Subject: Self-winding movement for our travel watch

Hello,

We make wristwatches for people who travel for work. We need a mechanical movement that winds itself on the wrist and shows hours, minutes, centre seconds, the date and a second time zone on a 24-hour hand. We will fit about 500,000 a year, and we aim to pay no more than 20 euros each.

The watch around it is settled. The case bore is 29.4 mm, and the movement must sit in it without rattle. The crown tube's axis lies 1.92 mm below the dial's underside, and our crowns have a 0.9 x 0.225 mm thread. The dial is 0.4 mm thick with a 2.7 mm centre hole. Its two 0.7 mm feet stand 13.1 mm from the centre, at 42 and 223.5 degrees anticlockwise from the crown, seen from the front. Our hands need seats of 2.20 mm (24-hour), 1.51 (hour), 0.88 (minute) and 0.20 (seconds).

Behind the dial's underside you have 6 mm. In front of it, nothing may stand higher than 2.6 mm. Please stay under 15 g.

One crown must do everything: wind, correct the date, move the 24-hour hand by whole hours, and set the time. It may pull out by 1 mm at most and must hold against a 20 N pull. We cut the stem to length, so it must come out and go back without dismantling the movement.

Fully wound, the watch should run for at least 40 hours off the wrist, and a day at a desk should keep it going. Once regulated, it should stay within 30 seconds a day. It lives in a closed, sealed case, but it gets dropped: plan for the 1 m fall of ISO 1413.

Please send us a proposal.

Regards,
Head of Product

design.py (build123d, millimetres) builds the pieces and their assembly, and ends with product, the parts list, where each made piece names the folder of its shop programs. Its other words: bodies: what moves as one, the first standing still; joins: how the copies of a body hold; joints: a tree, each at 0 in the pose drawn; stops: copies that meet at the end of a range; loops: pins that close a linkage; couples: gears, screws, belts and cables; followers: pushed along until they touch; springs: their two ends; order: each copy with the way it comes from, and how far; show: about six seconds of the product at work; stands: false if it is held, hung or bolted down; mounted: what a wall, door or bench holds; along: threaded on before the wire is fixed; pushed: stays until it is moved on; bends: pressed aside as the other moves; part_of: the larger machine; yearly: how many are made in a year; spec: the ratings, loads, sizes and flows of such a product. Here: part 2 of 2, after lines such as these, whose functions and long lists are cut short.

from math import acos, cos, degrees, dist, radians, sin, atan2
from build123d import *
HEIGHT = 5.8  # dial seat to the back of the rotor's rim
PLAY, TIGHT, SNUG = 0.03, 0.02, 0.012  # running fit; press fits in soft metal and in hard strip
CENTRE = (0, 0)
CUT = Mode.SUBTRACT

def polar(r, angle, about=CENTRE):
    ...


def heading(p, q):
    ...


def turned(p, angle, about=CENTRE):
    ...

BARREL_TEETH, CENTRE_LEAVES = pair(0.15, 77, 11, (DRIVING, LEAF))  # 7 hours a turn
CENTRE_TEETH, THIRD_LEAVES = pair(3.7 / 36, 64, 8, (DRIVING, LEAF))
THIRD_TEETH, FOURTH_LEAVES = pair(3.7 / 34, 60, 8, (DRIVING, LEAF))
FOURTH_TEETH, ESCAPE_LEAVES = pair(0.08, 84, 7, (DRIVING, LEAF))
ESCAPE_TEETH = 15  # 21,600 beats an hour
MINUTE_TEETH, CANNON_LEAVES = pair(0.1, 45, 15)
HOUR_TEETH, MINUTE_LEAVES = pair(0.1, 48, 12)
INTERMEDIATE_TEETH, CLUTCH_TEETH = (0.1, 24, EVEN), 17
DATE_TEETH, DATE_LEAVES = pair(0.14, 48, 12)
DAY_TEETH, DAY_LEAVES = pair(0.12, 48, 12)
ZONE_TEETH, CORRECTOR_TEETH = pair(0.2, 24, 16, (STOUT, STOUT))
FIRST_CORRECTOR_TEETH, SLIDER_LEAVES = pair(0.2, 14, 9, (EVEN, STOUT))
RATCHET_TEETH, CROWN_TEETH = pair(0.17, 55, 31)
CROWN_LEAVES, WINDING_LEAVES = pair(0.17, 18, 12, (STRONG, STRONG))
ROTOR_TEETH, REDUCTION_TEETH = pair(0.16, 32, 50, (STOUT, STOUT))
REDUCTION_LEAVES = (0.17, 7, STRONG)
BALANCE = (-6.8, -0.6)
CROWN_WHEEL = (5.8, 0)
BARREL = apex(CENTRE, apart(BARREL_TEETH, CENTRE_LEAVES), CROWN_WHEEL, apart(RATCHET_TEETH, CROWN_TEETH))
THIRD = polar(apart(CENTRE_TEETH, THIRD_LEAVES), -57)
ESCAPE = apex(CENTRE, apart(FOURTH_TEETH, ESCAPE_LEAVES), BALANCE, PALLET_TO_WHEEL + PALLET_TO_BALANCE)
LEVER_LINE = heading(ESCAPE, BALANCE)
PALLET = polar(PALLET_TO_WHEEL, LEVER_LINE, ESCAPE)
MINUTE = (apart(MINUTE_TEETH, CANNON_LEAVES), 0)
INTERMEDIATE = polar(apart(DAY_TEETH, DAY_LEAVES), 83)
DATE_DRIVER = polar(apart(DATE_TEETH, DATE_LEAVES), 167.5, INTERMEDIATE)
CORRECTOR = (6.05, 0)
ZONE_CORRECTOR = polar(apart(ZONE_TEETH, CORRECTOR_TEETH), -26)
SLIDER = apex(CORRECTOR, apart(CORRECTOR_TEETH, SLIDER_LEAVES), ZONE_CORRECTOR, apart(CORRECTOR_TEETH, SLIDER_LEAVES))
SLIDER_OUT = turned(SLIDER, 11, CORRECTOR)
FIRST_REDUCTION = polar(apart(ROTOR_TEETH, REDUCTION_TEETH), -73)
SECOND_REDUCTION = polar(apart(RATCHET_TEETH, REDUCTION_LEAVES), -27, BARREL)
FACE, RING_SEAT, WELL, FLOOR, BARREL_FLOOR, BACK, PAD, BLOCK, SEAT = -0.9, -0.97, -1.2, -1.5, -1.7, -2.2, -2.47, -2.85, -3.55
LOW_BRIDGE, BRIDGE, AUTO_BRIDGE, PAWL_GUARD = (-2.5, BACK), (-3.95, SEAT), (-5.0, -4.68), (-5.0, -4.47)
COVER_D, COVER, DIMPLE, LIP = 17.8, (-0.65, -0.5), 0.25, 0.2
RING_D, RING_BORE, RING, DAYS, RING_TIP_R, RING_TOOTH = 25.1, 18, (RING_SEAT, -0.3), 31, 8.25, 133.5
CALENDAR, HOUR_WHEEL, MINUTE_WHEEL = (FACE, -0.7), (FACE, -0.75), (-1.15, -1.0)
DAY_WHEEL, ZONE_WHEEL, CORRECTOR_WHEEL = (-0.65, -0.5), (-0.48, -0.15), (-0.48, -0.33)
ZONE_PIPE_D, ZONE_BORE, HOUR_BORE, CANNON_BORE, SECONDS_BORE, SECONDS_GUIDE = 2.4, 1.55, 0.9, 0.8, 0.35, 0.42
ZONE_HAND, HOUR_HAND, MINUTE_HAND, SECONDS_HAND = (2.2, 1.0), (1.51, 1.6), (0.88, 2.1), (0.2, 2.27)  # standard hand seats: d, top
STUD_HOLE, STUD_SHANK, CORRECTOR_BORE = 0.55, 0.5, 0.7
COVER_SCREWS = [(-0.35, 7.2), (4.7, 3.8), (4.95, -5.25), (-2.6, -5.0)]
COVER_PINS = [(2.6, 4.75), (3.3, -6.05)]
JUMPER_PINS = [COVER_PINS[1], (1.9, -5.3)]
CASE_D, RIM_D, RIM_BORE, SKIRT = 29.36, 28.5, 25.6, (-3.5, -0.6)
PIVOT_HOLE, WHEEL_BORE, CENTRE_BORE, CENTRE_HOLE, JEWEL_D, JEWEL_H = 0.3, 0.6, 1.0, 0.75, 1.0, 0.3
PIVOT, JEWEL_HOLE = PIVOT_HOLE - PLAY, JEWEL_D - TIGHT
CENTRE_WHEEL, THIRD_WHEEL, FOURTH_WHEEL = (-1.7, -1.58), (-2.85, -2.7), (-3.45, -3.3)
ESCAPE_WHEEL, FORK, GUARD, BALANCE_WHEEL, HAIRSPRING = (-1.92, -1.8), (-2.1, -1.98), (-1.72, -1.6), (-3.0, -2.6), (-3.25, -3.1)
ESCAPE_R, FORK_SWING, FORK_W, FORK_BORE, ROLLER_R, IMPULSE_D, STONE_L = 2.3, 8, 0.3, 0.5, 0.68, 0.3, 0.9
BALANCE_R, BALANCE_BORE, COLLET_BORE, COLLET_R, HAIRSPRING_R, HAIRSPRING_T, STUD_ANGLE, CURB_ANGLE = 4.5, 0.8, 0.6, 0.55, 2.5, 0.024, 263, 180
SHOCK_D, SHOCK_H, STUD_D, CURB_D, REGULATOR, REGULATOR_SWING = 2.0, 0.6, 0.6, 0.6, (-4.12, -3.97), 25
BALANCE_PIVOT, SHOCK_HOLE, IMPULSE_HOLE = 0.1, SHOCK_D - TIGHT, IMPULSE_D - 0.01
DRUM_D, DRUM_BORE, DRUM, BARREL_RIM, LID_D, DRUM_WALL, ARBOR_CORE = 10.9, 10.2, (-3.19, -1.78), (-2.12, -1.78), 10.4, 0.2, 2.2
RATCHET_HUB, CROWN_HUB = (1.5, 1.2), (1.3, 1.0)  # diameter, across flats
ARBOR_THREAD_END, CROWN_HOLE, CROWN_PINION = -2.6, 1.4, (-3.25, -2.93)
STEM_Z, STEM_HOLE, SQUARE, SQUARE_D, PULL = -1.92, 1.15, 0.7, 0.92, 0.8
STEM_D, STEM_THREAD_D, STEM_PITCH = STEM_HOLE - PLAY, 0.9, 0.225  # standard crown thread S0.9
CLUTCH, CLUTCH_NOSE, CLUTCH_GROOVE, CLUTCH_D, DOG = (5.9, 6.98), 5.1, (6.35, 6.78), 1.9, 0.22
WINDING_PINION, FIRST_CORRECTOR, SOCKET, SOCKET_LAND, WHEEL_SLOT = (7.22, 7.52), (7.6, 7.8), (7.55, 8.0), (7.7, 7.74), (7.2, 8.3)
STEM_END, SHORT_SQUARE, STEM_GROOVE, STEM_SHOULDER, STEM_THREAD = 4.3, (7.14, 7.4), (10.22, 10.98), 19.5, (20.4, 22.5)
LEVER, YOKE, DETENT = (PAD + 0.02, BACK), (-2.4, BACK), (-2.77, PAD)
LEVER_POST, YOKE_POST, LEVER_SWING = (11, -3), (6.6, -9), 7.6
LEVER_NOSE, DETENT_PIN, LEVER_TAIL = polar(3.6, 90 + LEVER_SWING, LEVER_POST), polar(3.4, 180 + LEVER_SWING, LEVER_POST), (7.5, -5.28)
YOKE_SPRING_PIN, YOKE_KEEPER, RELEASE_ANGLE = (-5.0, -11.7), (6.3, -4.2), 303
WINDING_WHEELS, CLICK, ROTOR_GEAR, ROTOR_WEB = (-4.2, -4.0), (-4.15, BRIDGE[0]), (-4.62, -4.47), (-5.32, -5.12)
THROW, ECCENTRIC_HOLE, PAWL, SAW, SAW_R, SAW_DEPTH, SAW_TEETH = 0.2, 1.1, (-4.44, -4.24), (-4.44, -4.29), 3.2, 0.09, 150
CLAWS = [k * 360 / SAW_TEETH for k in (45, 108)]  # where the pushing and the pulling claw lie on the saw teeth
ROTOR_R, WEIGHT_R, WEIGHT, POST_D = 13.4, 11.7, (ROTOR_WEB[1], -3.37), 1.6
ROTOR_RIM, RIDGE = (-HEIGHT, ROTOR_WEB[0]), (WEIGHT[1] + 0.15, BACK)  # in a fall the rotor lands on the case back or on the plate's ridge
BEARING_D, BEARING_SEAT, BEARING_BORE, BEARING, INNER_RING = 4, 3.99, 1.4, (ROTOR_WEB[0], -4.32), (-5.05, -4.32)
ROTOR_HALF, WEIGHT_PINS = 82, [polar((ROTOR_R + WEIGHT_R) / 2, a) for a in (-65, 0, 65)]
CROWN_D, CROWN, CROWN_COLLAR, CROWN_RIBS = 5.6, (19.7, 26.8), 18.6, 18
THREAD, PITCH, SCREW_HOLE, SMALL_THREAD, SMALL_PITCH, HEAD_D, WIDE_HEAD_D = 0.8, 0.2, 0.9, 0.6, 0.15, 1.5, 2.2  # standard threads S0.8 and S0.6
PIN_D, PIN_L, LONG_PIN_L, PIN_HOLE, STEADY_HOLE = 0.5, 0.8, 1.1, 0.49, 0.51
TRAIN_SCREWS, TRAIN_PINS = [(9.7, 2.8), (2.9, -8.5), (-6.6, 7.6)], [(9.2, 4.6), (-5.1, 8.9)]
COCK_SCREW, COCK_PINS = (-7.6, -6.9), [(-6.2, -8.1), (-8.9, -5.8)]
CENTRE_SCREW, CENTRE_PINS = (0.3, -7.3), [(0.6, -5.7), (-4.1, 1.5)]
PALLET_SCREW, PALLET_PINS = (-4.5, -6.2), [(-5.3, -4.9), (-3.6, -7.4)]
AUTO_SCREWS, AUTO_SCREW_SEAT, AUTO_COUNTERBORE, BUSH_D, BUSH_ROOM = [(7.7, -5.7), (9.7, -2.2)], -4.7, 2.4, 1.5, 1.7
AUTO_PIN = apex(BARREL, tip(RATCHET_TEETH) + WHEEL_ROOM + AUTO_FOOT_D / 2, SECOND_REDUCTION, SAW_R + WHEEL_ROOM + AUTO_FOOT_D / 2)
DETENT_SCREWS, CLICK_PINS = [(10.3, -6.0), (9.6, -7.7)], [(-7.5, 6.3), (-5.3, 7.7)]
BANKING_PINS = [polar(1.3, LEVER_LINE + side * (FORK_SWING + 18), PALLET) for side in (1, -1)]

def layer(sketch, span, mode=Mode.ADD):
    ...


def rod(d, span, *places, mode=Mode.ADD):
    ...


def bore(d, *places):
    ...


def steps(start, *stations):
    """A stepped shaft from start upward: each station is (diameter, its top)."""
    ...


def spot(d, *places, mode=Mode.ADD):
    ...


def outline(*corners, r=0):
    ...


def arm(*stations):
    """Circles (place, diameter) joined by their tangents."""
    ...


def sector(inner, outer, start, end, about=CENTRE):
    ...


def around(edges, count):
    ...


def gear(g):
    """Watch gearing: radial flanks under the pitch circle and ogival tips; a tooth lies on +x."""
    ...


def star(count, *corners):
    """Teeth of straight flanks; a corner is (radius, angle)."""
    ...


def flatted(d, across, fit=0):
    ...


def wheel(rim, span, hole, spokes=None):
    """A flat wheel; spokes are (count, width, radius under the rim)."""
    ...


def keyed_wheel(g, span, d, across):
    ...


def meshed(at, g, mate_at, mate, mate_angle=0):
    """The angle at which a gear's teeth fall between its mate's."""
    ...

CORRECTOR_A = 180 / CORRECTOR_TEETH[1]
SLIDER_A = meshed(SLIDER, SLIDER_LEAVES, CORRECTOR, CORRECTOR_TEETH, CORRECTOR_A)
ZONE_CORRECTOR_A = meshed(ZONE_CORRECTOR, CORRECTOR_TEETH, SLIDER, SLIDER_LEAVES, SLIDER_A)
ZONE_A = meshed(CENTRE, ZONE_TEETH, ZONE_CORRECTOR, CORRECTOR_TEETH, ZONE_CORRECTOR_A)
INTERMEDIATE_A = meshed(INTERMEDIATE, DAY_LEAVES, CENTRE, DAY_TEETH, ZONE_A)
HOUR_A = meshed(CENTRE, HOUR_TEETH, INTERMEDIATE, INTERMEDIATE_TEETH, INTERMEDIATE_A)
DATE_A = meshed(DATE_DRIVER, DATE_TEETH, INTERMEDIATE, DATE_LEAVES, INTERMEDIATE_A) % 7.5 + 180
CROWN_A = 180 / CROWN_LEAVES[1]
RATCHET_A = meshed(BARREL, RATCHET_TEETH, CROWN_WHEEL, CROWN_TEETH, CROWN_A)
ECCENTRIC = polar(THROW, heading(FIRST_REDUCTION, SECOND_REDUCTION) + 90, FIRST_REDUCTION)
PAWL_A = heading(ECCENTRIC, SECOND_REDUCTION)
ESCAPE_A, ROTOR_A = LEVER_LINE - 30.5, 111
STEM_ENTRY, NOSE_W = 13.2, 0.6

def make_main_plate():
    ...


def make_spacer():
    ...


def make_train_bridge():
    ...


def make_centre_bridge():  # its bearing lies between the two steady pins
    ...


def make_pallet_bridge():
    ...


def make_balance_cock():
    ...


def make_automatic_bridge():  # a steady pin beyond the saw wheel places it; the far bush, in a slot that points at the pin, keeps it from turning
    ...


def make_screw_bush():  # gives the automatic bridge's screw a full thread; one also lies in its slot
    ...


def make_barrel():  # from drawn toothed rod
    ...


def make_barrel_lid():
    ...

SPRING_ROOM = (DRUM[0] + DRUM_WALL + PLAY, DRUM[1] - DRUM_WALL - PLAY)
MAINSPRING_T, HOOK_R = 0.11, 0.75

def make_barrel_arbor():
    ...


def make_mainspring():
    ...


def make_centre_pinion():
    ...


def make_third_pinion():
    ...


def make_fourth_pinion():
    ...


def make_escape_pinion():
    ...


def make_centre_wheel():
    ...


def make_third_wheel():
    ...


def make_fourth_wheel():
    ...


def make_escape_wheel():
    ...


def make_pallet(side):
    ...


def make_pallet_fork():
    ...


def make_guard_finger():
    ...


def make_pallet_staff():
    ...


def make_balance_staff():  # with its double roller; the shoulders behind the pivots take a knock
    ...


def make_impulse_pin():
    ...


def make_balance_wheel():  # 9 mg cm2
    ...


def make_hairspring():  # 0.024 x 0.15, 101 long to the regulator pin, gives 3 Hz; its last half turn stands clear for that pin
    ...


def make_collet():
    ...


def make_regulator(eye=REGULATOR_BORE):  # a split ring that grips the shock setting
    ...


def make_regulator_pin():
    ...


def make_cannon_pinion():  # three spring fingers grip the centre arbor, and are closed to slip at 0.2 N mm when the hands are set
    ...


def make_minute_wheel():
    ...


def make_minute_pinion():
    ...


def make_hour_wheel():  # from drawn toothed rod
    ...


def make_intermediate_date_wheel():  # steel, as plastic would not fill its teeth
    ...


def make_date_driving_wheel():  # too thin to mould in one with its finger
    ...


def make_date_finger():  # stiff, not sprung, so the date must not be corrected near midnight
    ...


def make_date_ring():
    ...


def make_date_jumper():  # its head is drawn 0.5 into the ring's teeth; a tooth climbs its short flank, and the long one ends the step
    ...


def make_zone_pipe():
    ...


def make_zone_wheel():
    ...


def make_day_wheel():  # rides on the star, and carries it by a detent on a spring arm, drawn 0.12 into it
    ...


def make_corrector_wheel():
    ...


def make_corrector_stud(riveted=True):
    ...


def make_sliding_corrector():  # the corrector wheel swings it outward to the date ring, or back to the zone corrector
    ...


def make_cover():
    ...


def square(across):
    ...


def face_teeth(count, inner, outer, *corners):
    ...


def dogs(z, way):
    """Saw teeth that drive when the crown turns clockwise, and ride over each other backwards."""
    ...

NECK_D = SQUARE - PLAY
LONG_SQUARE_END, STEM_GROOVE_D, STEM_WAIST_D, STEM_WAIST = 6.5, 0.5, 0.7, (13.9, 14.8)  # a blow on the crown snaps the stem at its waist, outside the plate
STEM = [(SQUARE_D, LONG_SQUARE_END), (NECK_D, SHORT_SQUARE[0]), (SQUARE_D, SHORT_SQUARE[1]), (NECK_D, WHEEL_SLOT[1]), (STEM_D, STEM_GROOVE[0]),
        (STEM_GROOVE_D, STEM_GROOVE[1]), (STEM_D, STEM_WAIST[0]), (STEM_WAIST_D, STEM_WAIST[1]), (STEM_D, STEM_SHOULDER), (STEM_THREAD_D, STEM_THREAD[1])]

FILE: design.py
# Cones (small d, its place, the large end's place) lift the winding pinion from the neck onto either square; the point finds the loose wheels
NECK_CONE, POINT_D, POINT_L = 0.1, 0.3, 0.3
NECK = (LONG_SQUARE_END + NECK_CONE, SHORT_SQUARE[0] - NECK_CONE)
STEM_CONES = [(POINT_D, STEM_END, STEM_END + POINT_L), (NECK_D, NECK[0], LONG_SQUARE_END), (NECK_D, NECK[1], SHORT_SQUARE[0])]

def make_stem():
    with BuildPart() as p:
        steps(STEM_END + POINT_L, *STEM)
        with BuildSketch(Plane.XZ):
            add([outline((0, small), (d / 2, small), (SQUARE_D / 2, large), (0, large)) for d, small, large in STEM_CONES])
        revolve(axis=Axis.Z)
        layer(square(2) - square(NECK_D), (STEM_END, SHORT_SQUARE[1]), CUT)  # the short square turns the first corrector at the first click
    return p.part


def make_crown():
    r = CROWN_D / 2
    with BuildPart() as p:
        with BuildLine() as rib:
            ThreePointArc(polar(r - 0.28, -180 / CROWN_RIBS), (r, 0), polar(r - 0.28, 180 / CROWN_RIBS))
        ribs = around(rib.edges(), CROWN_RIBS)
        loft([Pos(Z=CROWN[0]) * ribs, Pos(Z=CROWN[1]) * ribs.scale(0.97, about=(0, 0, 0))])
        rod(2.9, (CROWN_COLLAR, CROWN[0]))
        with Locations(Rot(0, 0, 72) * Pos(0, 0, CROWN[1])):
            Box(2 * CROWN_D, 1.2, 3.4, mode=CUT)
        rod(1.1, (CROWN[1] - 3, CROWN[1]), polar(1.6, 162), polar(1.6, -18), mode=CUT)
        rod(1.4, (CROWN[1] - 2.6, CROWN[1]), mode=CUT)
        rod(STEM_D + 0.08, (CROWN_COLLAR, STEM_SHOULDER), mode=CUT)
        rod(STEM_THREAD_D + 0.1, (STEM_SHOULDER, STEM_THREAD[0]), mode=CUT)
        bore(STEM_THREAD_D)
    return p.part


def make_clutch():
    with BuildPart() as p:
        steps(CLUTCH_NOSE, (1.3, CLUTCH[0] + 0.3), (CLUTCH_D, CLUTCH_GROOVE[0]), (1.3, CLUTCH_GROOVE[1]), (CLUTCH_D, CLUTCH[1]))
        face_teeth(CLUTCH_TEETH, 0.6, 0.93, *[(side * y, CLUTCH[0] + z) for side in (1, -1) for y, z in ((0.01, 0), (0.045, 0.14), (0.05, 0.3))[::side]])
        dogs(CLUTCH[1], 1)
        layer(square(SQUARE), (CLUTCH_NOSE, CLUTCH[1]), CUT)
    return p.part


def make_winding_pinion():
    with BuildPart() as p:
        layer(gear(WINDING_LEAVES), WINDING_PINION)
        dogs(WINDING_PINION[0], -1)
        bore(SQUARE_D + 0.05)
    return p.part


def make_first_corrector():  # a double square whose ribs are pointed at both ends, so that the stem's short square turns it into line
    wide, mouth = SQUARE_D + 0.1, SQUARE_D + 0.04
    sections = ((mouth, SOCKET[0]), (SQUARE, SOCKET_LAND[0]), (SQUARE, SOCKET_LAND[1]), (mouth, SOCKET[1]))
    with BuildPart() as socket:
        for a in (0, 45):
            loft([Location((0, 0, z), a) * square(across) for across, z in sections], ruled=True)
        rod(wide, SOCKET, mode=Mode.INTERSECT)
    with BuildPart() as p:
        layer(gear(FIRST_CORRECTOR_TEETH), FIRST_CORRECTOR)
        rod(1.6, (SOCKET[0], WHEEL_SLOT[1] - PLAY))
        rod(wide, (SOCKET[1], WHEEL_SLOT[1]), mode=CUT)
        add(socket.part, mode=CUT)
    return p.part


def make_setting_lever():  # a push on its tab tips the nose out of the groove, and frees the stem
    with BuildPart() as p:
        layer(arm((LEVER_NOSE, NOSE_W), (polar(1.7, 90 + LEVER_SWING, LEVER_POST), NOSE_W), (LEVER_POST, 1.5), (polar(2, RELEASE_ANGLE, LEVER_POST), 0.9)), LEVER)
        layer(arm((LEVER_POST, 1.5), (LEVER_TAIL, 1.1), (DETENT_PIN, 1.1), (LEVER_POST, 1.5)) + outline(LEVER_POST, LEVER_TAIL, DETENT_PIN), LEVER)
        bore(STUD_HOLE, LEVER_POST)
        bore(PIN_HOLE, DETENT_PIN)
    return p.part

def make_yoke():  # its spring arm is drawn 0.25 into its pin
    x, flank = YOKE_POST[0], 2 * (LEVER_TAIL[0] - 0.55 - YOKE_POST[0])
    with BuildPart() as p:
        layer(arm((YOKE_POST, 1.6), ((x, -7), flank), ((x, -3), flank), ((x, -1.2), 0.33), ((x, -0.78), 0.33)), YOKE)
        layer(arm(((x, YOKE_POST[1] - 0.5), 0.24), ((YOKE_SPRING_PIN[0] - 0.5, YOKE_SPRING_PIN[1] + 0.03), 0.24)), YOKE)
        bore(STUD_HOLE, YOKE_POST)
    return p.part


def make_setting_lever_spring():  # holds lever and yoke down; three notches take the lever's pin
    r, root, root_r = dist(LEVER_POST, DETENT_PIN), (7.95, -10.1), 0.18

    def on_arc(depth, clicks):
        return polar(r - depth, 180 + LEVER_SWING * (1 - clicks), LEVER_POST)

    with BuildSketch() as s:
        add(arm((LEVER_POST, 0.8), (DETENT_SCREWS[0], 1.8), (DETENT_SCREWS[1], 1.7), ((9, -9.8), 0.7), (root, 0.9), ((6.9, -10.2), 0.7), (YOKE_POST, 1.3)))
        add(arm((YOKE_POST, 1.3), (YOKE_KEEPER, 0.7)))  # keeps the yoke's finger down in the clutch's groove
        add(arm((root, 0.65), (on_arc(0.33, -0.5), 0.38)))  # drawn 0.2 into the pin
        offset(amount=root_r)  # out and back rounds the slots at the arm's root
        offset(amount=-root_r)
    with BuildPart() as p:
        layer(s.sketch, DETENT)
        layer(outline(*[on_arc(-0.07 if k % 2 else 0.155, k / 2) for k in range(-1, 6)], on_arc(0.56, 2.5), on_arc(0.56, -0.5)), DETENT)
        bore(SCREW_HOLE, *DETENT_SCREWS)
        bore(STUD_HOLE, YOKE_POST)
    return p.part


def make_crown_pinion():  # stays in mesh, so the clutch's dogs slip while the rotor winds
    with BuildPart() as p:
        layer(flatted(*CROWN_HUB, SNUG), WINDING_WHEELS)
        steps(WINDING_WHEELS[1], (CROWN_HOLE - PLAY, SEAT + 0.02), (2.2, CROWN_PINION[0]))
        layer(gear(CROWN_LEAVES), CROWN_PINION)
    return p.part


def make_crown_wheel():
    return keyed_wheel(CROWN_TEETH, WINDING_WHEELS, *CROWN_HUB)


def make_ratchet_wheel():
    return keyed_wheel(RATCHET_TEETH, WINDING_WHEELS, *RATCHET_HUB)


def make_click():  # a spring strut on two steady pins; its claw, drawn 0.1 into the teeth, lets the ratchet wheel turn anticlockwise only
    pitch = 360 / RATCHET_TEETH[1]
    gap = RATCHET_A + (round((224 - RATCHET_A) / pitch) + 0.5) * pitch
    with BuildPart() as p:
        layer(arm((CLICK_PINS[0], 1.2), (TRAIN_SCREWS[2], 1.9), (CLICK_PINS[1], 1.2)), CLICK)
        layer(arm((TRAIN_SCREWS[2], 0.28), (polar(5.12, gap, BARREL), 0.24)), CLICK)
        layer(outline(*[polar(r, gap + a, BARREL) for r, a in ((5.15, 1.6), (4.52, 1.6), (4.52, -0.4), (5.15, -8))]), CLICK)
        bore(SCREW_HOLE, TRAIN_SCREWS[2])
        bore(STEADY_HOLE, *CLICK_PINS)
    return p.part


# ---------------------------------------------------------------- automatic winding

ROTOR_POST_THREAD, ROTOR_POST = (INNER_RING[0] + 0.05, -4.17), [(BEARING_BORE - 0.01, BEARING[1]), (2.3, BRIDGE[0]), (POST_D + TIGHT, SEAT)]


def make_rotor_post():  # the rotor screw clamps the bearing's inner ring on it; the seconds arbor runs in its foot
    with BuildPart() as p:
        steps(ROTOR_POST_THREAD[0], *ROTOR_POST)
        rod(SMALL_THREAD, ROTOR_POST_THREAD, mode=CUT)
        bore(SECONDS_BORE)
    return p.part


def make_rotor_web():
    with BuildSketch() as s:
        add(sector(1, ROTOR_R, -ROTOR_HALF, ROTOR_HALF))
        Circle(3.1)
        for start in (8, -52):
            add(sector(5.2, 6.4, start, start + 44), mode=CUT)
        spot(PIN_HOLE, *WEIGHT_PINS, mode=CUT)
    return wheel(s.sketch, ROTOR_WEB, BEARING_SEAT)


def make_rotor_weight(span=WEIGHT):
    with BuildPart() as p:
        layer(sector(WEIGHT_R, ROTOR_R, -ROTOR_HALF, ROTOR_HALF), span)
        bore(PIN_HOLE, *WEIGHT_PINS)
    return p.part


def make_rotor_rim():  # lands on the case back in a fall, before the post yields; the web's hub then reaches its limit
    return make_rotor_weight(ROTOR_RIM)


def make_rotor_gear():
    return wheel(gear(ROTOR_TEETH), ROTOR_GEAR, BEARING_SEAT)


def make_first_reduction_wheel():
    return wheel(gear(REDUCTION_TEETH), ROTOR_GEAR, WHEEL_BORE)


AUTO_ENDS = (AUTO_BRIDGE[0] + 0.01, SEAT + 0.13)


def make_eccentric():
    with BuildPart() as p:
        steps(AUTO_ENDS[0], (PIVOT, AUTO_BRIDGE[1] + 0.02), (WHEEL_BORE + SNUG, ROTOR_GEAR[1]))
        rod(ECCENTRIC_HOLE - 0.05, (ROTOR_GEAR[1], PAWL[1] + 0.02), (THROW, 0))
        steps(PAWL[1] + 0.02, (1.8, BRIDGE[0] - 0.01), (PIVOT, AUTO_ENDS[1]))
    return p.part


def make_pawl_lever():  # one claw pushes and one pulls, so either way of the rotor winds; both are drawn 0.1 into the saw teeth
    hub = (dist(ECCENTRIC, SECOND_REDUCTION), 0)
    with BuildSketch() as s:
        Circle(0.95)
        for a, side in zip(CLAWS, (1, -1)):
            back = [(polar(SAW_R + 0.22, a + turn, hub), 0.24) for turn in (7, 0)[::side]]
            add(arm((polar(0.75, 45 * side), 0.3), *back))
            add(outline(polar(SAW_R + 0.22, a, hub), polar(SAW_R - SAW_DEPTH - 0.1, a, hub), polar(SAW_R + 0.2, a + 7, hub)))
    return wheel(s.sketch, PAWL, ECCENTRIC_HOLE)


def make_second_reduction_wheel():
    return wheel(star(SAW_TEETH, (SAW_R, 0), (SAW_R - SAW_DEPTH, 0.01)), SAW, CENTRE_BORE)


def make_reduction_pinion():
    with BuildPart() as p:
        steps(AUTO_ENDS[0], (PIVOT, AUTO_BRIDGE[1] + 0.02), (CENTRE_BORE + SNUG, SAW[1]))
        layer(gear(REDUCTION_LEAVES), (SAW[1], BRIDGE[0] - 0.01))
        steps(BRIDGE[0] - 0.01, (PIVOT, AUTO_ENDS[1]))
    return p.part


# ---------------------------------------------------------------- bought parts

SCREWS = {"Bridge screw": (THREAD, PITCH, 1.4, HEAD_D), "Wide screw": (THREAD, PITCH, 0.9, WIDE_HEAD_D),
          "Cover screw": (SMALL_THREAD, SMALL_PITCH, 0.75, HEAD_D), "Rotor screw": (SMALL_THREAD, SMALL_PITCH, 0.65, WIDE_HEAD_D)}


def make_screw(name):
    d, _, length, head = SCREWS[name]
    with BuildPart() as p:
        steps(-length, (d, 0), (head, 0.27))
        chamfer(p.edges().sort_by(Axis.Z)[-1], 0.06)
        with Locations((0, 0, 0.27)):
            Box(head, 0.18, 0.3, mode=CUT)
    return p.part


def make_pin(length):
    with BuildPart() as p:
        rod(PIN_D, (0, length))
    return p.part


def make_jewel(capped):  # hole jewel and cap are drawn as one
    with BuildPart() as p:
        rod(JEWEL_D, (0, JEWEL_H))
        rod(PIVOT_HOLE, (0, 0.2 if capped else JEWEL_H), mode=CUT)
    return p.part


def make_shock_setting():
    with BuildPart() as p:
        steps(0, (SHOCK_D, SHOCK_H), (SHOCK_D + 0.4, SHOCK_H + 0.1))
        bore(BALANCE_PIVOT + 0.02)
        rod(PIVOT_HOLE + 0.05, (0, 0.08), mode=CUT)
        rod(1.0, (0.2, SHOCK_H + 0.1), mode=CUT)
        rod(1.8, (SHOCK_H - 0.1, SHOCK_H + 0.1), mode=CUT)
        with Locations((0, 0.38, SHOCK_H - 0.05), (0, -0.38, SHOCK_H - 0.05)):
            Box(1.8, 0.12, 0.1)  # the legs of its spring
    return p.part


def make_cap_jewel():
    with BuildPart() as p:
        rod(1.0, (0.2, SHOCK_H - 0.1))
    return p.part


def make_bearing_ring(d, hole, span):
    with BuildPart() as p:
        rod(d, span)
        bore(hole)
    return p.part


# ---------------------------------------------------------------- assembly

def at(place=CENTRE, angle=0, z=0):
    return Location((*place, HEIGHT + z), (0, 0, angle))


def under(place, z, angle=0):
    return at(place, angle, z) * Rot(180, 0, 0)


ON_STEM = at(z=STEM_Z) * Rot(0, 90, 0)

# Each pin: its place, its lower end, and the copies that it is pressed into
PINS = [*[(p, BRIDGE[0], ["Main plate-1"]) for p in TRAIN_PINS + COCK_PINS],
        *[(p, LOW_BRIDGE[0], ["Main plate-1"]) for p in CENTRE_PINS + PALLET_PINS],
        (LEVER_POST, LEVER[0], ["Main plate-1"]),
        *[(p, FLOOR, ["Main plate-1"]) for p in (MINUTE, INTERMEDIATE, DATE_DRIVER, JUMPER_PINS[1])],
        *[(p, COVER[1] - PIN_L, ["Main plate-1"]) for p in COVER_PINS],
        (CLICK_PINS[0], SEAT - PIN_L, ["Train bridge-1"]), (DETENT_PIN, BACK - PIN_L, ["Setting lever-1"]),
        *[(p, SEAT - PIN_L, ["Train bridge-1"]) for p in (AUTO_PIN, CLICK_PINS[1])]]
BACK_SCREWS = [(CENTRE_SCREW, LOW_BRIDGE[0]), (PALLET_SCREW, LOW_BRIDGE[0]), *[(p, DETENT[0]) for p in DETENT_SCREWS],
               *[(p, BRIDGE[0]) for p in (COCK_SCREW, *TRAIN_SCREWS[:2])], (TRAIN_SCREWS[2], CLICK[0])]

if __name__ == "__main__":
    pin, long_pin, jewel, capped, bush = make_pin(PIN_L), make_pin(LONG_PIN_L), make_jewel(False), make_jewel(True), make_screw_bush()
    screw, wide_screw, cover_screw, rotor_screw = map(make_screw, SCREWS)
    corrector, stud, shock, cap = make_corrector_wheel(), make_corrector_stud(), make_shock_setting(), make_cap_jewel()
    fork, balance = at(PALLET, LEVER_LINE), at(BALANCE, LEVER_LINE + 180)
    shocks = [at(BALANCE, 0, FLOOR), under(BALANCE, SEAT)]
    assembly = Compound(children=[
        at() * make_main_plate(),  # Main plate-1
        at() * make_spacer(),  # Spacer-1
        at() * make_train_bridge(),  # Train bridge-1
        at() * make_centre_bridge(),  # Centre bridge-1
        at() * make_pallet_bridge(),  # Pallet bridge-1
        at() * make_balance_cock(),  # Balance cock-1
        at() * make_automatic_bridge(),  # Automatic bridge-1
        *[at(p) * bush for p in AUTO_SCREWS],  # Screw bush
        at(BARREL) * make_barrel(),  # Barrel-1
        at(BARREL) * make_barrel_lid(),  # Barrel lid-1
        at(BARREL, RATCHET_A) * make_barrel_arbor(),  # Barrel arbor-1
        at(BARREL, RATCHET_A) * make_mainspring(),  # Mainspring-1
        at(CENTRE, meshed(CENTRE, CENTRE_LEAVES, BARREL, BARREL_TEETH)) * make_centre_pinion(),  # Centre pinion-1
        at() * make_centre_wheel(),  # Centre wheel-1
        at(THIRD, meshed(THIRD, THIRD_LEAVES, CENTRE, CENTRE_TEETH)) * make_third_pinion(),  # Third pinion-1
        at(THIRD) * make_third_wheel(),  # Third wheel-1
        at(CENTRE, meshed(CENTRE, FOURTH_LEAVES, THIRD, THIRD_TEETH)) * make_fourth_pinion(),  # Fourth pinion-1
        at() * make_fourth_wheel(),  # Fourth wheel-1
        at(ESCAPE, meshed(ESCAPE, ESCAPE_LEAVES, CENTRE, FOURTH_TEETH)) * make_escape_pinion(),  # Escape pinion-1
        at(ESCAPE, ESCAPE_A) * make_escape_wheel(),  # Escape wheel-1
        fork * make_pallet_fork(),  # Pallet fork-1
        fork * make_pallet(-1),  # Entry pallet-1
        fork * make_pallet(1),  # Exit pallet-1
        fork * make_guard_finger(),  # Guard finger-1
        fork * make_pallet_staff(),  # Pallet staff-1
        balance * make_balance_staff(),  # Balance staff-1
        balance * make_impulse_pin(),  # Impulse pin-1
        balance * make_balance_wheel(),  # Balance wheel-1
        at(BALANCE, STUD_ANGLE - 180) * make_hairspring(),  # Hairspring-1
        balance * make_collet(),  # Collet-1
        at(BALANCE, CURB_ANGLE) * make_regulator(),  # Regulator-1
        at(polar(HAIRSPRING_R, CURB_ANGLE, BALANCE), CURB_ANGLE) * make_regulator_pin(),  # Regulator pin-1
        at(CENTRE, meshed(CENTRE, CANNON_LEAVES, MINUTE, MINUTE_TEETH)) * make_cannon_pinion(),  # Cannon pinion-1
        at(MINUTE) * make_minute_wheel(),  # Minute wheel-1
        at(MINUTE, meshed(MINUTE, MINUTE_LEAVES, CENTRE, HOUR_TEETH, HOUR_A)) * make_minute_pinion(),  # Minute pinion-1
        at(CENTRE, HOUR_A) * make_hour_wheel(),  # Hour wheel-1
        at(INTERMEDIATE, INTERMEDIATE_A) * make_intermediate_date_wheel(),  # Intermediate date wheel-1
        at(DATE_DRIVER, DATE_A) * make_date_driving_wheel(),  # Date driving wheel-1
        at(DATE_DRIVER, DATE_A) * make_date_finger(),  # Date finger-1
        at() * make_date_ring(),  # Date ring-1
        at() * make_date_jumper(),  # Date jumper-1
        at() * make_zone_pipe(),  # Zone pipe-1
        at(CENTRE, ZONE_A) * make_zone_wheel(),  # Zone wheel-1
        at(CENTRE, ZONE_A) * make_day_wheel(),  # Day wheel-1
        at(CORRECTOR, CORRECTOR_A) * corrector,  # Corrector wheel-1
        at(ZONE_CORRECTOR, ZONE_CORRECTOR_A, LIP) * corrector,  # Zone corrector wheel-1
        *[place * stud for place in (at(CORRECTOR), at(ZONE_CORRECTOR, 0, LIP))],  # Corrector stud
        at(SLIDER, SLIDER_A) * make_sliding_corrector(),  # Sliding corrector-1
        at() * make_cover(),  # Cover-1
        ON_STEM * make_stem(),  # Stem-1
        ON_STEM * make_crown(),  # Crown-1
        ON_STEM * make_clutch(),  # Clutch-1
        ON_STEM * make_winding_pinion(),  # Winding pinion-1
        ON_STEM * make_first_corrector(),  # First corrector-1
        at() * make_setting_lever(),  # Setting lever-1
        at() * make_yoke(),  # Yoke-1
        at() * make_setting_lever_spring(),  # Setting lever spring-1
        at(CROWN_WHEEL, CROWN_A) * make_crown_pinion(),  # Crown pinion-1
        at(CROWN_WHEEL, CROWN_A) * make_crown_wheel(),  # Crown wheel-1
        at(BARREL, RATCHET_A) * make_ratchet_wheel(),  # Ratchet wheel-1
        at() * make_click(),  # Click-1
        at() * make_rotor_post(),  # Rotor post-1

        at(CENTRE, ROTOR_A) * make_rotor_web(),  # Rotor web-1
        at(CENTRE, ROTOR_A) * make_rotor_weight(),  # Rotor weight-1
        at(CENTRE, ROTOR_A) * make_rotor_rim(),  # Rotor rim-1

        at(CENTRE, meshed(CENTRE, ROTOR_TEETH, FIRST_REDUCTION, REDUCTION_TEETH)) * make_rotor_gear(),  # Rotor gear-1
        at() * make_bearing_ring(2.8, BEARING_BORE, INNER_RING),  # Bearing inner ring-1
        at() * make_bearing_ring(BEARING_D, 2.85, BEARING),  # Bearing outer ring-1
        at(FIRST_REDUCTION) * make_first_reduction_wheel(),  # First reduction wheel-1
        at(FIRST_REDUCTION, heading(FIRST_REDUCTION, ECCENTRIC)) * make_eccentric(),  # Eccentric-1
        at(ECCENTRIC, PAWL_A) * make_pawl_lever(),  # Pawl lever-1
        at(SECOND_REDUCTION, PAWL_A) * make_second_reduction_wheel(),  # Second reduction wheel-1
        at(SECOND_REDUCTION, meshed(SECOND_REDUCTION, REDUCTION_LEAVES, BARREL, RATCHET_TEETH, RATCHET_A)) * make_reduction_pinion(),  # Reduction pinion-1
        *[at(p, 0, z) * pin for p, z, _ in PINS],  # Pin
        *[at(p, 0, FORK[0]) * long_pin for p in BANKING_PINS],  # Banking pin
        *[at(p, 0, DETENT[0]) * long_pin for p in (YOKE_POST, YOKE_SPRING_PIN)],  # Yoke pin
        *[at(turned(p, ROTOR_A), 0, ROTOR_RIM[0] + 0.05) * long_pin for p in WEIGHT_PINS],  # Rotor pin
        *[under(p, z) * screw for p, z in BACK_SCREWS],  # Bridge screw
        *[at(p, a, COVER[1] - DIMPLE) * cover_screw for p, a in zip(COVER_SCREWS, (-20, 60, 100, 60))],  # Cover screw
        *[place * wide_screw for place in (under(BARREL, WINDING_WHEELS[0]), *[under(p, AUTO_SCREW_SEAT) for p in AUTO_SCREWS])],  # Wide screw
        under(CENTRE, INNER_RING[0]) * rotor_screw,  # Rotor screw-1
        *[place * capped for p in (THIRD, ESCAPE) for place in (at(p, 0, FLOOR), under(p, SEAT))],  # Capped jewel
        *[place * jewel for place in (at(PALLET, 0, FLOOR), under(PALLET, BACK))],  # Jewel
        *[place * jewel for p in (FIRST_REDUCTION, SECOND_REDUCTION) for place in (at(p, 0, BRIDGE[0]), under(p, AUTO_BRIDGE[1]))],  # Jewel
        *[place * shock for place in shocks],  # Shock setting
        *[place * cap for place in shocks],  # Cap jewel
    ])

UP, DOWN, OUT = [0, 0, 1], [0, 0, -1], [1, 0, 0]
BRIGHT, ROTOR_BEARING = "#e9e4cf polished steel", "rotor ball bearing 1.4 x 4 x 1, inner ring recessed for its screw"


def point(place, z):
    return [*place, HEIGHT + z]


def copies(name, *numbers):
    return [f"{name}-{n}" for n in numbers]


def one(*names):
    return [n if n[-1].isdigit() else n + "-1" for n in names]


def pins(*places):
    return [f"Pin-{k + 1}" for k, pin in enumerate(PINS) if pin[0] in places]


def made(material, finish, *names, **more):
    return {n: {"folder": n.lower().replace(" ", "_"), "material": material, "finish": finish, **more} for n in names}


def thread(male, d, pitch, z0, z1, place=CENTRE):
    return {"male": male, "d": d, "pitch": pitch, "from": [*place, z0], "to": [*place, z1]}


def bought(name, material, finish, grams, **more):
    return {"bought": name, "material": material, "finish": finish, "grams": grams, **more}


def hinge(name, place, span, on="frame", **more):
    return {"name": name, "type": "hinge", "on": on, "moves": name, "at": point(place, sum(span) / 2), "axis": UP, **more}


def on_stem(name, kind, x, on="frame", **more):
    return {"name": name, "type": kind, "on": on, "moves": name, "at": point((x, 0), STEM_Z), "axis": OUT, **more}


def mesh(follows, drive, follower, driver, g, h, way=-1):
    return {"follows": follows, "drive": drive, "ratio": way * h[1] / g[1], "between": one(follower, driver)}


def put(way, *names):
    return {"put": [n if n[0] == "@" else one(n)[0] for n in names], "from": way, "travel": 25 if way == OUT else 8}


def built(name, way, first, *rest):
    """A group that is built aside and then put in."""
    return [{"group": name, "steps": [{"put": one(first)}, *rest]}, put(way, "@" + name)]


ROTOR_PINS = copies("Rotor pin", 1, 2, 3)
PRESSED = [("Barrel lid", "Barrel"), ("Centre wheel", "Centre pinion"), ("Third wheel", "Third pinion"), ("Fourth wheel", "Fourth pinion"),
           ("Escape wheel", "Escape pinion"), ("Pallet fork", "Pallet staff"), ("Guard finger", "Pallet staff"), ("Balance wheel", "Balance staff"),
           ("Impulse pin", "Balance staff"), ("Collet", "Balance staff"), ("Hairspring", "Balance cock"), ("Regulator pin", "Regulator"),
           ("Date driving wheel", "Date finger"), ("Minute wheel", "Minute pinion"), ("Zone wheel", "Zone pipe"), ("Crown wheel", "Crown pinion"),
           ("Rotor post", "Train bridge"), ("Rotor web", "Bearing outer ring"), ("Rotor gear", "Bearing outer ring"),
           ("First reduction wheel", "Eccentric"), ("Second reduction wheel", "Reduction pinion"),
           *[(c, "Main plate") for c in one("Banking pin-1", "Banking pin-2", "Yoke pin-1", "Yoke pin-2", "Capped jewel-1", "Capped jewel-3", "Jewel-1", "Shock setting-1")],
           *[(c, "Train bridge") for c in one("Capped jewel-2", "Capped jewel-4", "Jewel-3", "Jewel-5", "Screw bush-1", "Screw bush-2")],
           ("Jewel-2", "Pallet bridge"), ("Jewel-4", "Automatic bridge"), ("Jewel-6", "Automatic bridge"), ("Shock setting-2", "Balance cock"),
           *[(c, host) for c in ROTOR_PINS for host in ("Rotor rim", "Rotor web", "Rotor weight")],
           *[(f"Pin-{k + 1}", host) for k, pin in enumerate(PINS) for host in pin[2]]]

product = {
    "name": "Self-winding watch movement with date and 24-hour hand",
    "yearly": 500000,
    "stands": False, "part_of": "wristwatch", "mounted": one("Spacer"),
    "spec": {"size": [CROWN[1] + CASE_D / 2, CASE_D, HEIGHT + SECONDS_HAND[1]], "grams": 12,
             "loads": [{"joint": "arbor", "newton_metres": 0.01}, {"on": "Crown-1", "newtons": 20, "way": OUT}]},
    "pieces": {
        **made("brass C360", "nickel", "Main plate", "Automatic bridge", "Hour wheel"),
        **made("brass C260", "nickel", "Train bridge", "Centre bridge", "Pallet bridge", "Balance cock", "Rotor web", "Rotor weight", "Rotor rim", "Minute wheel", "Pallet fork"),
        **made("brass C260", "brass", "Centre wheel", "Third wheel", "Fourth wheel", "Guard finger"),
        **made("brass C360", "brass", "Barrel", "Barrel lid"),
        **made("nickel silver", "nickel", "Balance wheel"),
        **made("stainless steel 303", "steel", "Zone pipe", "Rotor post", "Screw bush"),
        **made("stainless steel 304", BRIGHT, "Cover"),
        **made("nickel silver", "nickel", "Corrector stud", set=True),
        **made("stainless steel 420", "steel", "Barrel arbor", "Centre pinion", "Third pinion", "Fourth pinion", "Escape pinion", "Pallet staff",
               "Balance staff", "Regulator pin", "Cannon pinion", "Minute pinion", "Clutch", "Winding pinion", "First corrector",
               "Crown pinion", "Eccentric", "Reduction pinion"),
        **made("stainless steel 420", "steel", "Stem", threads=[thread(True, STEM_THREAD_D, STEM_PITCH, *STEM_THREAD)]),
        **made("spring steel", "steel", "Escape wheel", "Regulator", "Setting lever", "Crown wheel", "Ratchet wheel",
               "Rotor gear", "First reduction wheel", "Second reduction wheel"),
        **made("spring steel", BRIGHT, "Corrector wheel"),
        **made("stainless steel 420", BRIGHT, "Zone wheel", "Intermediate date wheel"),
        **made("spring steel", "blackened steel", "Zone corrector wheel", "Date driving wheel"),
        **made("spring steel", "steel", "Date jumper", "Yoke", "Setting lever spring", "Click", "Pawl lever", "Day wheel", flexible=True),
        **made("acetal (POM)", "black plastic", "Spacer"),
        **made("acetal (POM)", "#1058a4 plastic", "Crown", threads=[thread(False, STEM_THREAD_D, STEM_PITCH, *STEM_THREAD)]),
        **made("PA6", "#d5d6d2 plastic", "Date ring"),
        **made("PA6", "#dcd9c4 plastic", "Sliding corrector"),
        **made("PA6", "black plastic", "Date finger"),
        "Mainspring": bought("automatic mainspring with slipping bridle 0.95 x 0.11 x 340", "spring steel", "steel", 0.28, flexible=True),
        "Hairspring": bought("hairspring with collet and stud, 21600 beats an hour at 9 mg cm2", "spring steel", "steel", 0.004, flexible=True),
        "Collet": bought("hairspring with collet and stud, 21600 beats an hour at 9 mg cm2", "brass", "brass", 0.002),
        "Entry pallet": bought("ruby entry pallet stone", "ruby", "#b0204a plastic", 0.001),
        "Exit pallet": bought("ruby exit pallet stone", "ruby", "#b0204a plastic", 0.001),
        "Impulse pin": bought("ruby impulse pin 0.3", "ruby", "#b0204a plastic", 0.00013),
        "Jewel": bought("ruby hole jewel 0.3 x 1.0 x 0.3", "ruby", "#b0204a plastic", 0.001),
        "Capped jewel": bought("ruby hole jewel with cap 0.3 x 1.0 x 0.3", "ruby", "#b0204a plastic", 0.001),
        "Shock setting": bought("balance shock setting 2.0 for a 0.1 pivot", "steel", "steel", 0.01),
        "Cap jewel": bought("balance shock setting 2.0 for a 0.1 pivot", "ruby", "#8a5a78 plastic", 0.001),
        "Bearing inner ring": bought(ROTOR_BEARING, "steel", "steel", 0.025),
        "Bearing outer ring": bought(ROTOR_BEARING, "steel", "steel", 0.045),
        "Pin": bought("hardened dowel pin 0.5 x 0.8", "steel", "steel", 0.001),
        **dict.fromkeys(("Banking pin", "Yoke pin", "Rotor pin"), bought("hardened dowel pin 0.5 x 1.1", "steel", "steel", 0.002)),
        **{name: bought(f"slotted watch screw S{d} x {length}, head {head}", "steel", BRIGHT, round(0.006 * (d * d * length + head * head / 4), 3),
                        threads=[thread(True, d, pitch, 0, -length)])
           for name, (d, pitch, length, head) in SCREWS.items()},
    },
    "bodies": {
        "frame": one("Main plate"),
        "arbor": one("Barrel arbor", "Ratchet wheel", "Wide screw"),
        "barrel": one("Barrel", "Barrel lid", "Mainspring"),
        "centre": one("Centre pinion", "Centre wheel"),
        "third": one("Third pinion", "Third wheel"),
        "seconds": one("Fourth pinion", "Fourth wheel"),
        "escape": one("Escape pinion", "Escape wheel"),
        "fork": one("Pallet fork", "Entry pallet", "Exit pallet", "Guard finger", "Pallet staff"),
        "balance": one("Balance staff", "Balance wheel", "Impulse pin", "Collet"),
        "regulator": one("Regulator", "Regulator pin"),
        "minutes": one("Cannon pinion"),
        "minute wheel": one("Minute wheel", "Minute pinion"),
        "hours": one("Hour wheel"),
        "intermediate": one("Intermediate date wheel"),
        "date driver": one("Date driving wheel", "Date finger"),
        "date": one("Date ring"),
        "day": one("Day wheel"),
        "zone": one("Zone wheel", "Zone pipe"),
        "zone corrector": one("Zone corrector wheel"),
        "slider": one("Sliding corrector"),
        "corrector": one("Corrector wheel"),
        "first corrector": one("First corrector"),
        "stem": one("Stem", "Crown"),
        "clutch": one("Clutch"),
        "winding pinion": one("Winding pinion"),
        "crown wheel": one("Crown pinion", "Crown wheel"),
        "setting lever": one("Setting lever") + pins(DETENT_PIN),
        "yoke": one("Yoke"),
        "rotor": one("Rotor web", "Rotor weight", "Rotor rim", "Rotor gear", "Bearing outer ring") + ROTOR_PINS,
        "first reduction": one("Eccentric", "First reduction wheel"),
        "pawl": one("Pawl lever"),
        "second reduction": one("Second reduction wheel", "Reduction pinion"),
    },
    "joins": [*[[*one(*p), "press"] for p in PRESSED],
              *[[*one(s, "Pallet fork"), "glue"] for s in ("Entry pallet", "Exit pallet")],  # shellac, which is warmed to set the depth of lock
              *[[s, "Cover-1", "stake"] for s in copies("Corrector stud", 1, 2)], [*one("Spacer", "Main plate"), "snap"]],
    "joints": [
        hinge("balance", BALANCE, HAIRSPRING, range=[-320, 320]),
        hinge("fork", PALLET, FORK, range=[-FORK_SWING - 0.2, FORK_SWING + 0.2]),
        hinge("escape", ESCAPE, ESCAPE_WHEEL),
        hinge("seconds", CENTRE, FOURTH_WHEEL),
        hinge("third", THIRD, THIRD_WHEEL),
        hinge("centre", CENTRE, CENTRE_WHEEL),
        hinge("barrel", BARREL, DRUM),
        hinge("regulator", BALANCE, REGULATOR, range=[-REGULATOR_SWING, REGULATOR_SWING], holds_by=one("Regulator", "Shock setting-2")),
        hinge("minutes", CENTRE, MINUTE_WHEEL, on="centre", holds_by=one("Cannon pinion", "Centre pinion")),
        hinge("minute wheel", MINUTE, MINUTE_WHEEL),
        hinge("hours", CENTRE, HOUR_WHEEL),
        hinge("intermediate", INTERMEDIATE, CALENDAR),
        hinge("date driver", DATE_DRIVER, CALENDAR),
        hinge("date", CENTRE, RING, holds_by=one("Date jumper", "Date ring")),
        hinge("day", CENTRE, DAY_WHEEL),
        hinge("zone", CENTRE, ZONE_WHEEL, on="day", holds_by=one("Day wheel", "Zone wheel")),
        hinge("zone corrector", ZONE_CORRECTOR, ZONE_WHEEL),
        hinge("slider", SLIDER, CALENDAR, type="turn-slide", about=UP, axis=[*polar(1, heading(SLIDER, SLIDER_OUT)), 0],
              range=[0, dist(SLIDER, SLIDER_OUT)], holds_by="load"),
        hinge("corrector", CORRECTOR, CORRECTOR_WHEEL),
        on_stem("first corrector", "hinge", FIRST_CORRECTOR[0]),
        on_stem("stem", "turn-slide", STEM_GROOVE[0], range=[0, PULL]),
        on_stem("clutch", "turn-slide", CLUTCH[0], range=[-PULL, 0]),
        on_stem("winding pinion", "hinge", WINDING_PINION[0]),
        hinge("setting lever", LEVER_POST, LEVER, range=[-2 * LEVER_SWING, 0], holds_by=["Setting lever spring-1", *pins(DETENT_PIN)]),
        hinge("yoke", YOKE_POST, YOKE, range=[0, 6]),
        hinge("crown wheel", CROWN_WHEEL, WINDING_WHEELS),
        hinge("arbor", BARREL, WINDING_WHEELS, holds_by=one("Click", "Ratchet wheel")),
        hinge("rotor", CENTRE, BEARING, holds_by="load"),
        hinge("first reduction", FIRST_REDUCTION, ROTOR_GEAR),
        hinge("pawl", ECCENTRIC, PAWL, on="first reduction"),
        hinge("second reduction", SECOND_REDUCTION, SAW),
    ],
    "couples": [
        mesh("seconds", "escape", "Fourth wheel", "Escape pinion", FOURTH_TEETH, ESCAPE_LEAVES),
        mesh("third", "seconds", "Third wheel", "Fourth pinion", THIRD_TEETH, FOURTH_LEAVES),
        mesh("centre", "third", "Centre wheel", "Third pinion", CENTRE_TEETH, THIRD_LEAVES),
        mesh("barrel", "centre", "Barrel", "Centre pinion", BARREL_TEETH, CENTRE_LEAVES),
        mesh("minutes", "minute wheel", "Cannon pinion", "Minute wheel", CANNON_LEAVES, MINUTE_TEETH),
        mesh("hours", "minute wheel", "Hour wheel", "Minute pinion", HOUR_TEETH, MINUTE_LEAVES),
        mesh("intermediate", "hours", "Intermediate date wheel", "Hour wheel", INTERMEDIATE_TEETH, HOUR_TEETH),
        mesh("date driver", "intermediate", "Date driving wheel", "Intermediate date wheel", DATE_TEETH, DATE_LEAVES),
        mesh("day", "intermediate", "Day wheel", "Intermediate date wheel", DAY_TEETH, DAY_LEAVES),
        mesh("corrector", "first corrector", "Corrector wheel", "First corrector", CORRECTOR_TEETH, FIRST_CORRECTOR_TEETH),
        mesh("crown wheel", "winding pinion", "Crown pinion", "Winding pinion", CROWN_LEAVES, WINDING_LEAVES, 1),
        mesh("arbor", "crown wheel", "Ratchet wheel", "Crown wheel", RATCHET_TEETH, CROWN_TEETH),
        mesh("second reduction", "arbor", "Reduction pinion", "Ratchet wheel", REDUCTION_LEAVES, RATCHET_TEETH),
        mesh("first reduction", "rotor", "First reduction wheel", "Rotor gear", REDUCTION_TEETH, ROTOR_TEETH),
    ],
    "followers": [
        {"joint": "fork", "between": one("Pallet fork", "Impulse pin"), "pushed": True},
        {"joint": "escape", "between": one("Escape wheel", "Entry pallet", "Exit pallet"), "toward": 1, "runs_on": 360 / ESCAPE_TEETH},
        {"joint": "setting lever", "between": one("Setting lever", "Stem"), "pushed": True},
        {"joint": "yoke", "between": one("Yoke", "Setting lever"), "toward": -1},
        {"joint": "clutch.turn", "between": one("Clutch", "Stem"), "pushed": True},
        {"joint": "clutch.slide", "between": one("Clutch", "Yoke"), "pushed": True},
        {"joint": "winding pinion", "between": one("Winding pinion", "Clutch"), "pushed": True},
        {"joint": "first corrector", "between": one("First corrector", "Stem"), "pushed": True},
        {"joint": "slider.turn", "between": one("Sliding corrector", "Corrector wheel"), "pushed": True},
        {"joint": "minute wheel", "between": one("Minute wheel", "Clutch"), "pushed": True},
        {"joint": "zone corrector", "between": one("Zone corrector wheel", "Zone wheel"), "pushed": True},
        {"joint": "date", "between": one("Date ring", "Date finger", "Sliding corrector"), "pushed": True},
    ],
    "loops": [{"between": ["pawl", "second reduction"], "type": "slot", "at": point(SECOND_REDUCTION, sum(PAWL) / 2), "axis": UP, "along": [*polar(1, PAWL_A), 0]}],
    "stops": [{"joint": "fork", "at": side * FORK_SWING, "between": ["Pallet fork-1", pin]} for side, pin in zip((1, -1), copies("Banking pin", 1, 2))]
             + [{"joint": "setting lever", "at": a, "between": one("Setting lever", "Main plate")} for a in (0, -2 * LEVER_SWING)],
    "bends": [one("Date jumper", "Date ring"), one("Click", "Ratchet wheel"), one("Pawl lever", "Second reduction wheel"), one("Day wheel", "Zone wheel"),
              one("Yoke", "Yoke pin-2"), ["Setting lever spring-1", *pins(DETENT_PIN)]],
    "order": [
        {"put": one("Main plate")},
        put(DOWN, *pins(*TRAIN_PINS, *COCK_PINS, *CENTRE_PINS, *PALLET_PINS, LEVER_POST), *copies("Banking pin", 1, 2), *copies("Yoke pin", 1, 2)),

        put(UP, *pins(MINUTE, INTERMEDIATE, DATE_DRIVER, *JUMPER_PINS, *COVER_PINS), *copies("Capped jewel", 1, 3), "Jewel-1"),
        put(UP, "Shock setting-1", "Cap jewel-1"),
        *built("stem wheels", DOWN, "Clutch", put(OUT, "Winding pinion")),
        put(DOWN, "First corrector"), put(OUT, "Stem"), put(DOWN, "Yoke"),
        *built("setting lever", DOWN, "Setting lever", put(DOWN, *pins(DETENT_PIN))),
        put(DOWN, "Setting lever spring"), put(DOWN, *copies("Bridge screw", 3, 4)),
        *built("centre", DOWN, "Centre pinion", put(UP, "Centre wheel")),
        *built("barrel", DOWN, "Barrel", put(DOWN, "Mainspring"), put(DOWN, "Barrel arbor"), put(DOWN, "Barrel lid")),
        *built("escape", DOWN, "Escape pinion", put(UP, "Escape wheel")),

        put(DOWN, "Centre bridge"), put(DOWN, "Bridge screw-1"),
        *built("third", DOWN, "Third pinion", put(DOWN, "Third wheel")),
        *built("fork", DOWN, "Pallet staff", put(UP, "Pallet fork"), put(UP, "Entry pallet", "Exit pallet"), put(UP, "Guard finger")),
        *built("pallet bridge", DOWN, "Pallet bridge", put(DOWN, "Jewel-2")), put(DOWN, "Bridge screw-2"),
        *built("cock", DOWN, "Balance cock", *built("regulator", DOWN, "Regulator", put(UP, "Regulator pin")), put(DOWN, "Shock setting-2", "Cap jewel-2"),
               *built("balance", UP, "Balance staff", put(DOWN, "Impulse pin"), put(DOWN, "Balance wheel"), put(DOWN, "Hairspring", "Collet"))),
        put(DOWN, "Bridge screw-5"),
        *built("fourth", DOWN, "Fourth pinion", put(DOWN, "Fourth wheel")),
        # The crown pinion stands on the anvil; the jewelled bridge goes over it, and the crown wheel, pressed on, shuts the bridge in
        *built("train bridge", DOWN, "Crown pinion",
               *built("jewelled bridge", DOWN, "Train bridge", put(UP, *copies("Screw bush", 1, 2)),
                      put(DOWN, "Rotor post", *copies("Capped jewel", 2, 4), *copies("Jewel", 3, 5), *pins(*CLICK_PINS, AUTO_PIN))),
               put(DOWN, "Crown wheel")),
        put(DOWN, "Ratchet wheel"), put(DOWN, "Click"), put(DOWN, "Wide screw", *copies("Bridge screw", 6, 7, 8)),
        *built("second reduction", DOWN, "Reduction pinion", put(DOWN, "Second reduction wheel")),
        *built("first reduction", DOWN, "Eccentric", put(DOWN, "Pawl lever"), put(DOWN, "First reduction wheel")),
        *built("automatic bridge", DOWN, "Automatic bridge", put(DOWN, *copies("Jewel", 4, 6))), put(DOWN, *copies("Wide screw", 2, 3)),
        put(UP, "Spacer"), put(UP, "Cannon pinion", "Sliding corrector"),
        *built("date driver", UP, "Date finger", put(DOWN, "Date driving wheel")),
        *built("minute wheel", UP, "Minute pinion", put(DOWN, "Minute wheel")),
        put(UP, "Intermediate date wheel"), put(UP, "Hour wheel"),
        *built("24-hour wheel", UP, "Zone pipe", put(UP, "Day wheel"), put(UP, "Zone wheel")),
        put(UP, "Date ring"), put(UP, "Date jumper"),
        *built("cover", UP, "Cover", put(UP, "Corrector wheel"), put(UP, "Zone corrector wheel"), put(UP, *copies("Corrector stud", 1, 2))),
        put(UP, *copies("Cover screw", 1, 2, 3, 4)),
        {"group": "rotor", "steps": [{"put": one("Bearing outer ring", "Bearing inner ring")}, put(UP, "Rotor gear"), put(DOWN, "Rotor web"),
                                     put(UP, "Rotor weight"), put(DOWN, "Rotor rim"), put(DOWN, *ROTOR_PINS)]},
        put(DOWN, "@rotor"), put(DOWN, "Rotor screw"), put(OUT, "Crown"),
    ],
    "springs": [{"copy": "Mainspring-1", "from": ["arbor", point(polar(HOOK_R, RATCHET_A, BARREL), sum(SPRING_ROOM) / 2)],
                 "to": ["barrel", point(polar(DRUM_BORE / 2, RATCHET_A + 180, BARREL), sum(SPRING_ROOM) / 2)]},
                {"copy": "Hairspring-1", "from": ["balance", point(polar(COLLET_R, STUD_ANGLE - 180, BALANCE), sum(HAIRSPRING) / 2)],
                 "to": ["frame", point(polar(HAIRSPRING_R, STUD_ANGLE, BALANCE), sum(HAIRSPRING) / 2)]}],
    "show": [{"move": {"balance": 270, "rotor": 90}, "seconds": 0.5}, {"move": {"balance": -270, "rotor": 180}, "seconds": 0.5},
             {"move": {"balance": 270, "stem.turn": -360}, "seconds": 0.8},
             {"move": {"balance": -270, "stem.slide": PULL / 2, "slider.slide": dist(SLIDER, SLIDER_OUT)}, "seconds": 0.5},
             {"move": {"balance": 270, "stem.turn": -720}, "seconds": 1.2}, {"move": {"balance": -270, "stem.slide": PULL}, "seconds": 0.5},
             {"move": {"balance": 270, "stem.turn": -3240}, "seconds": 2.2}, {"move": {"balance": 0, "stem.slide": 0}, "seconds": 0.5}],
}
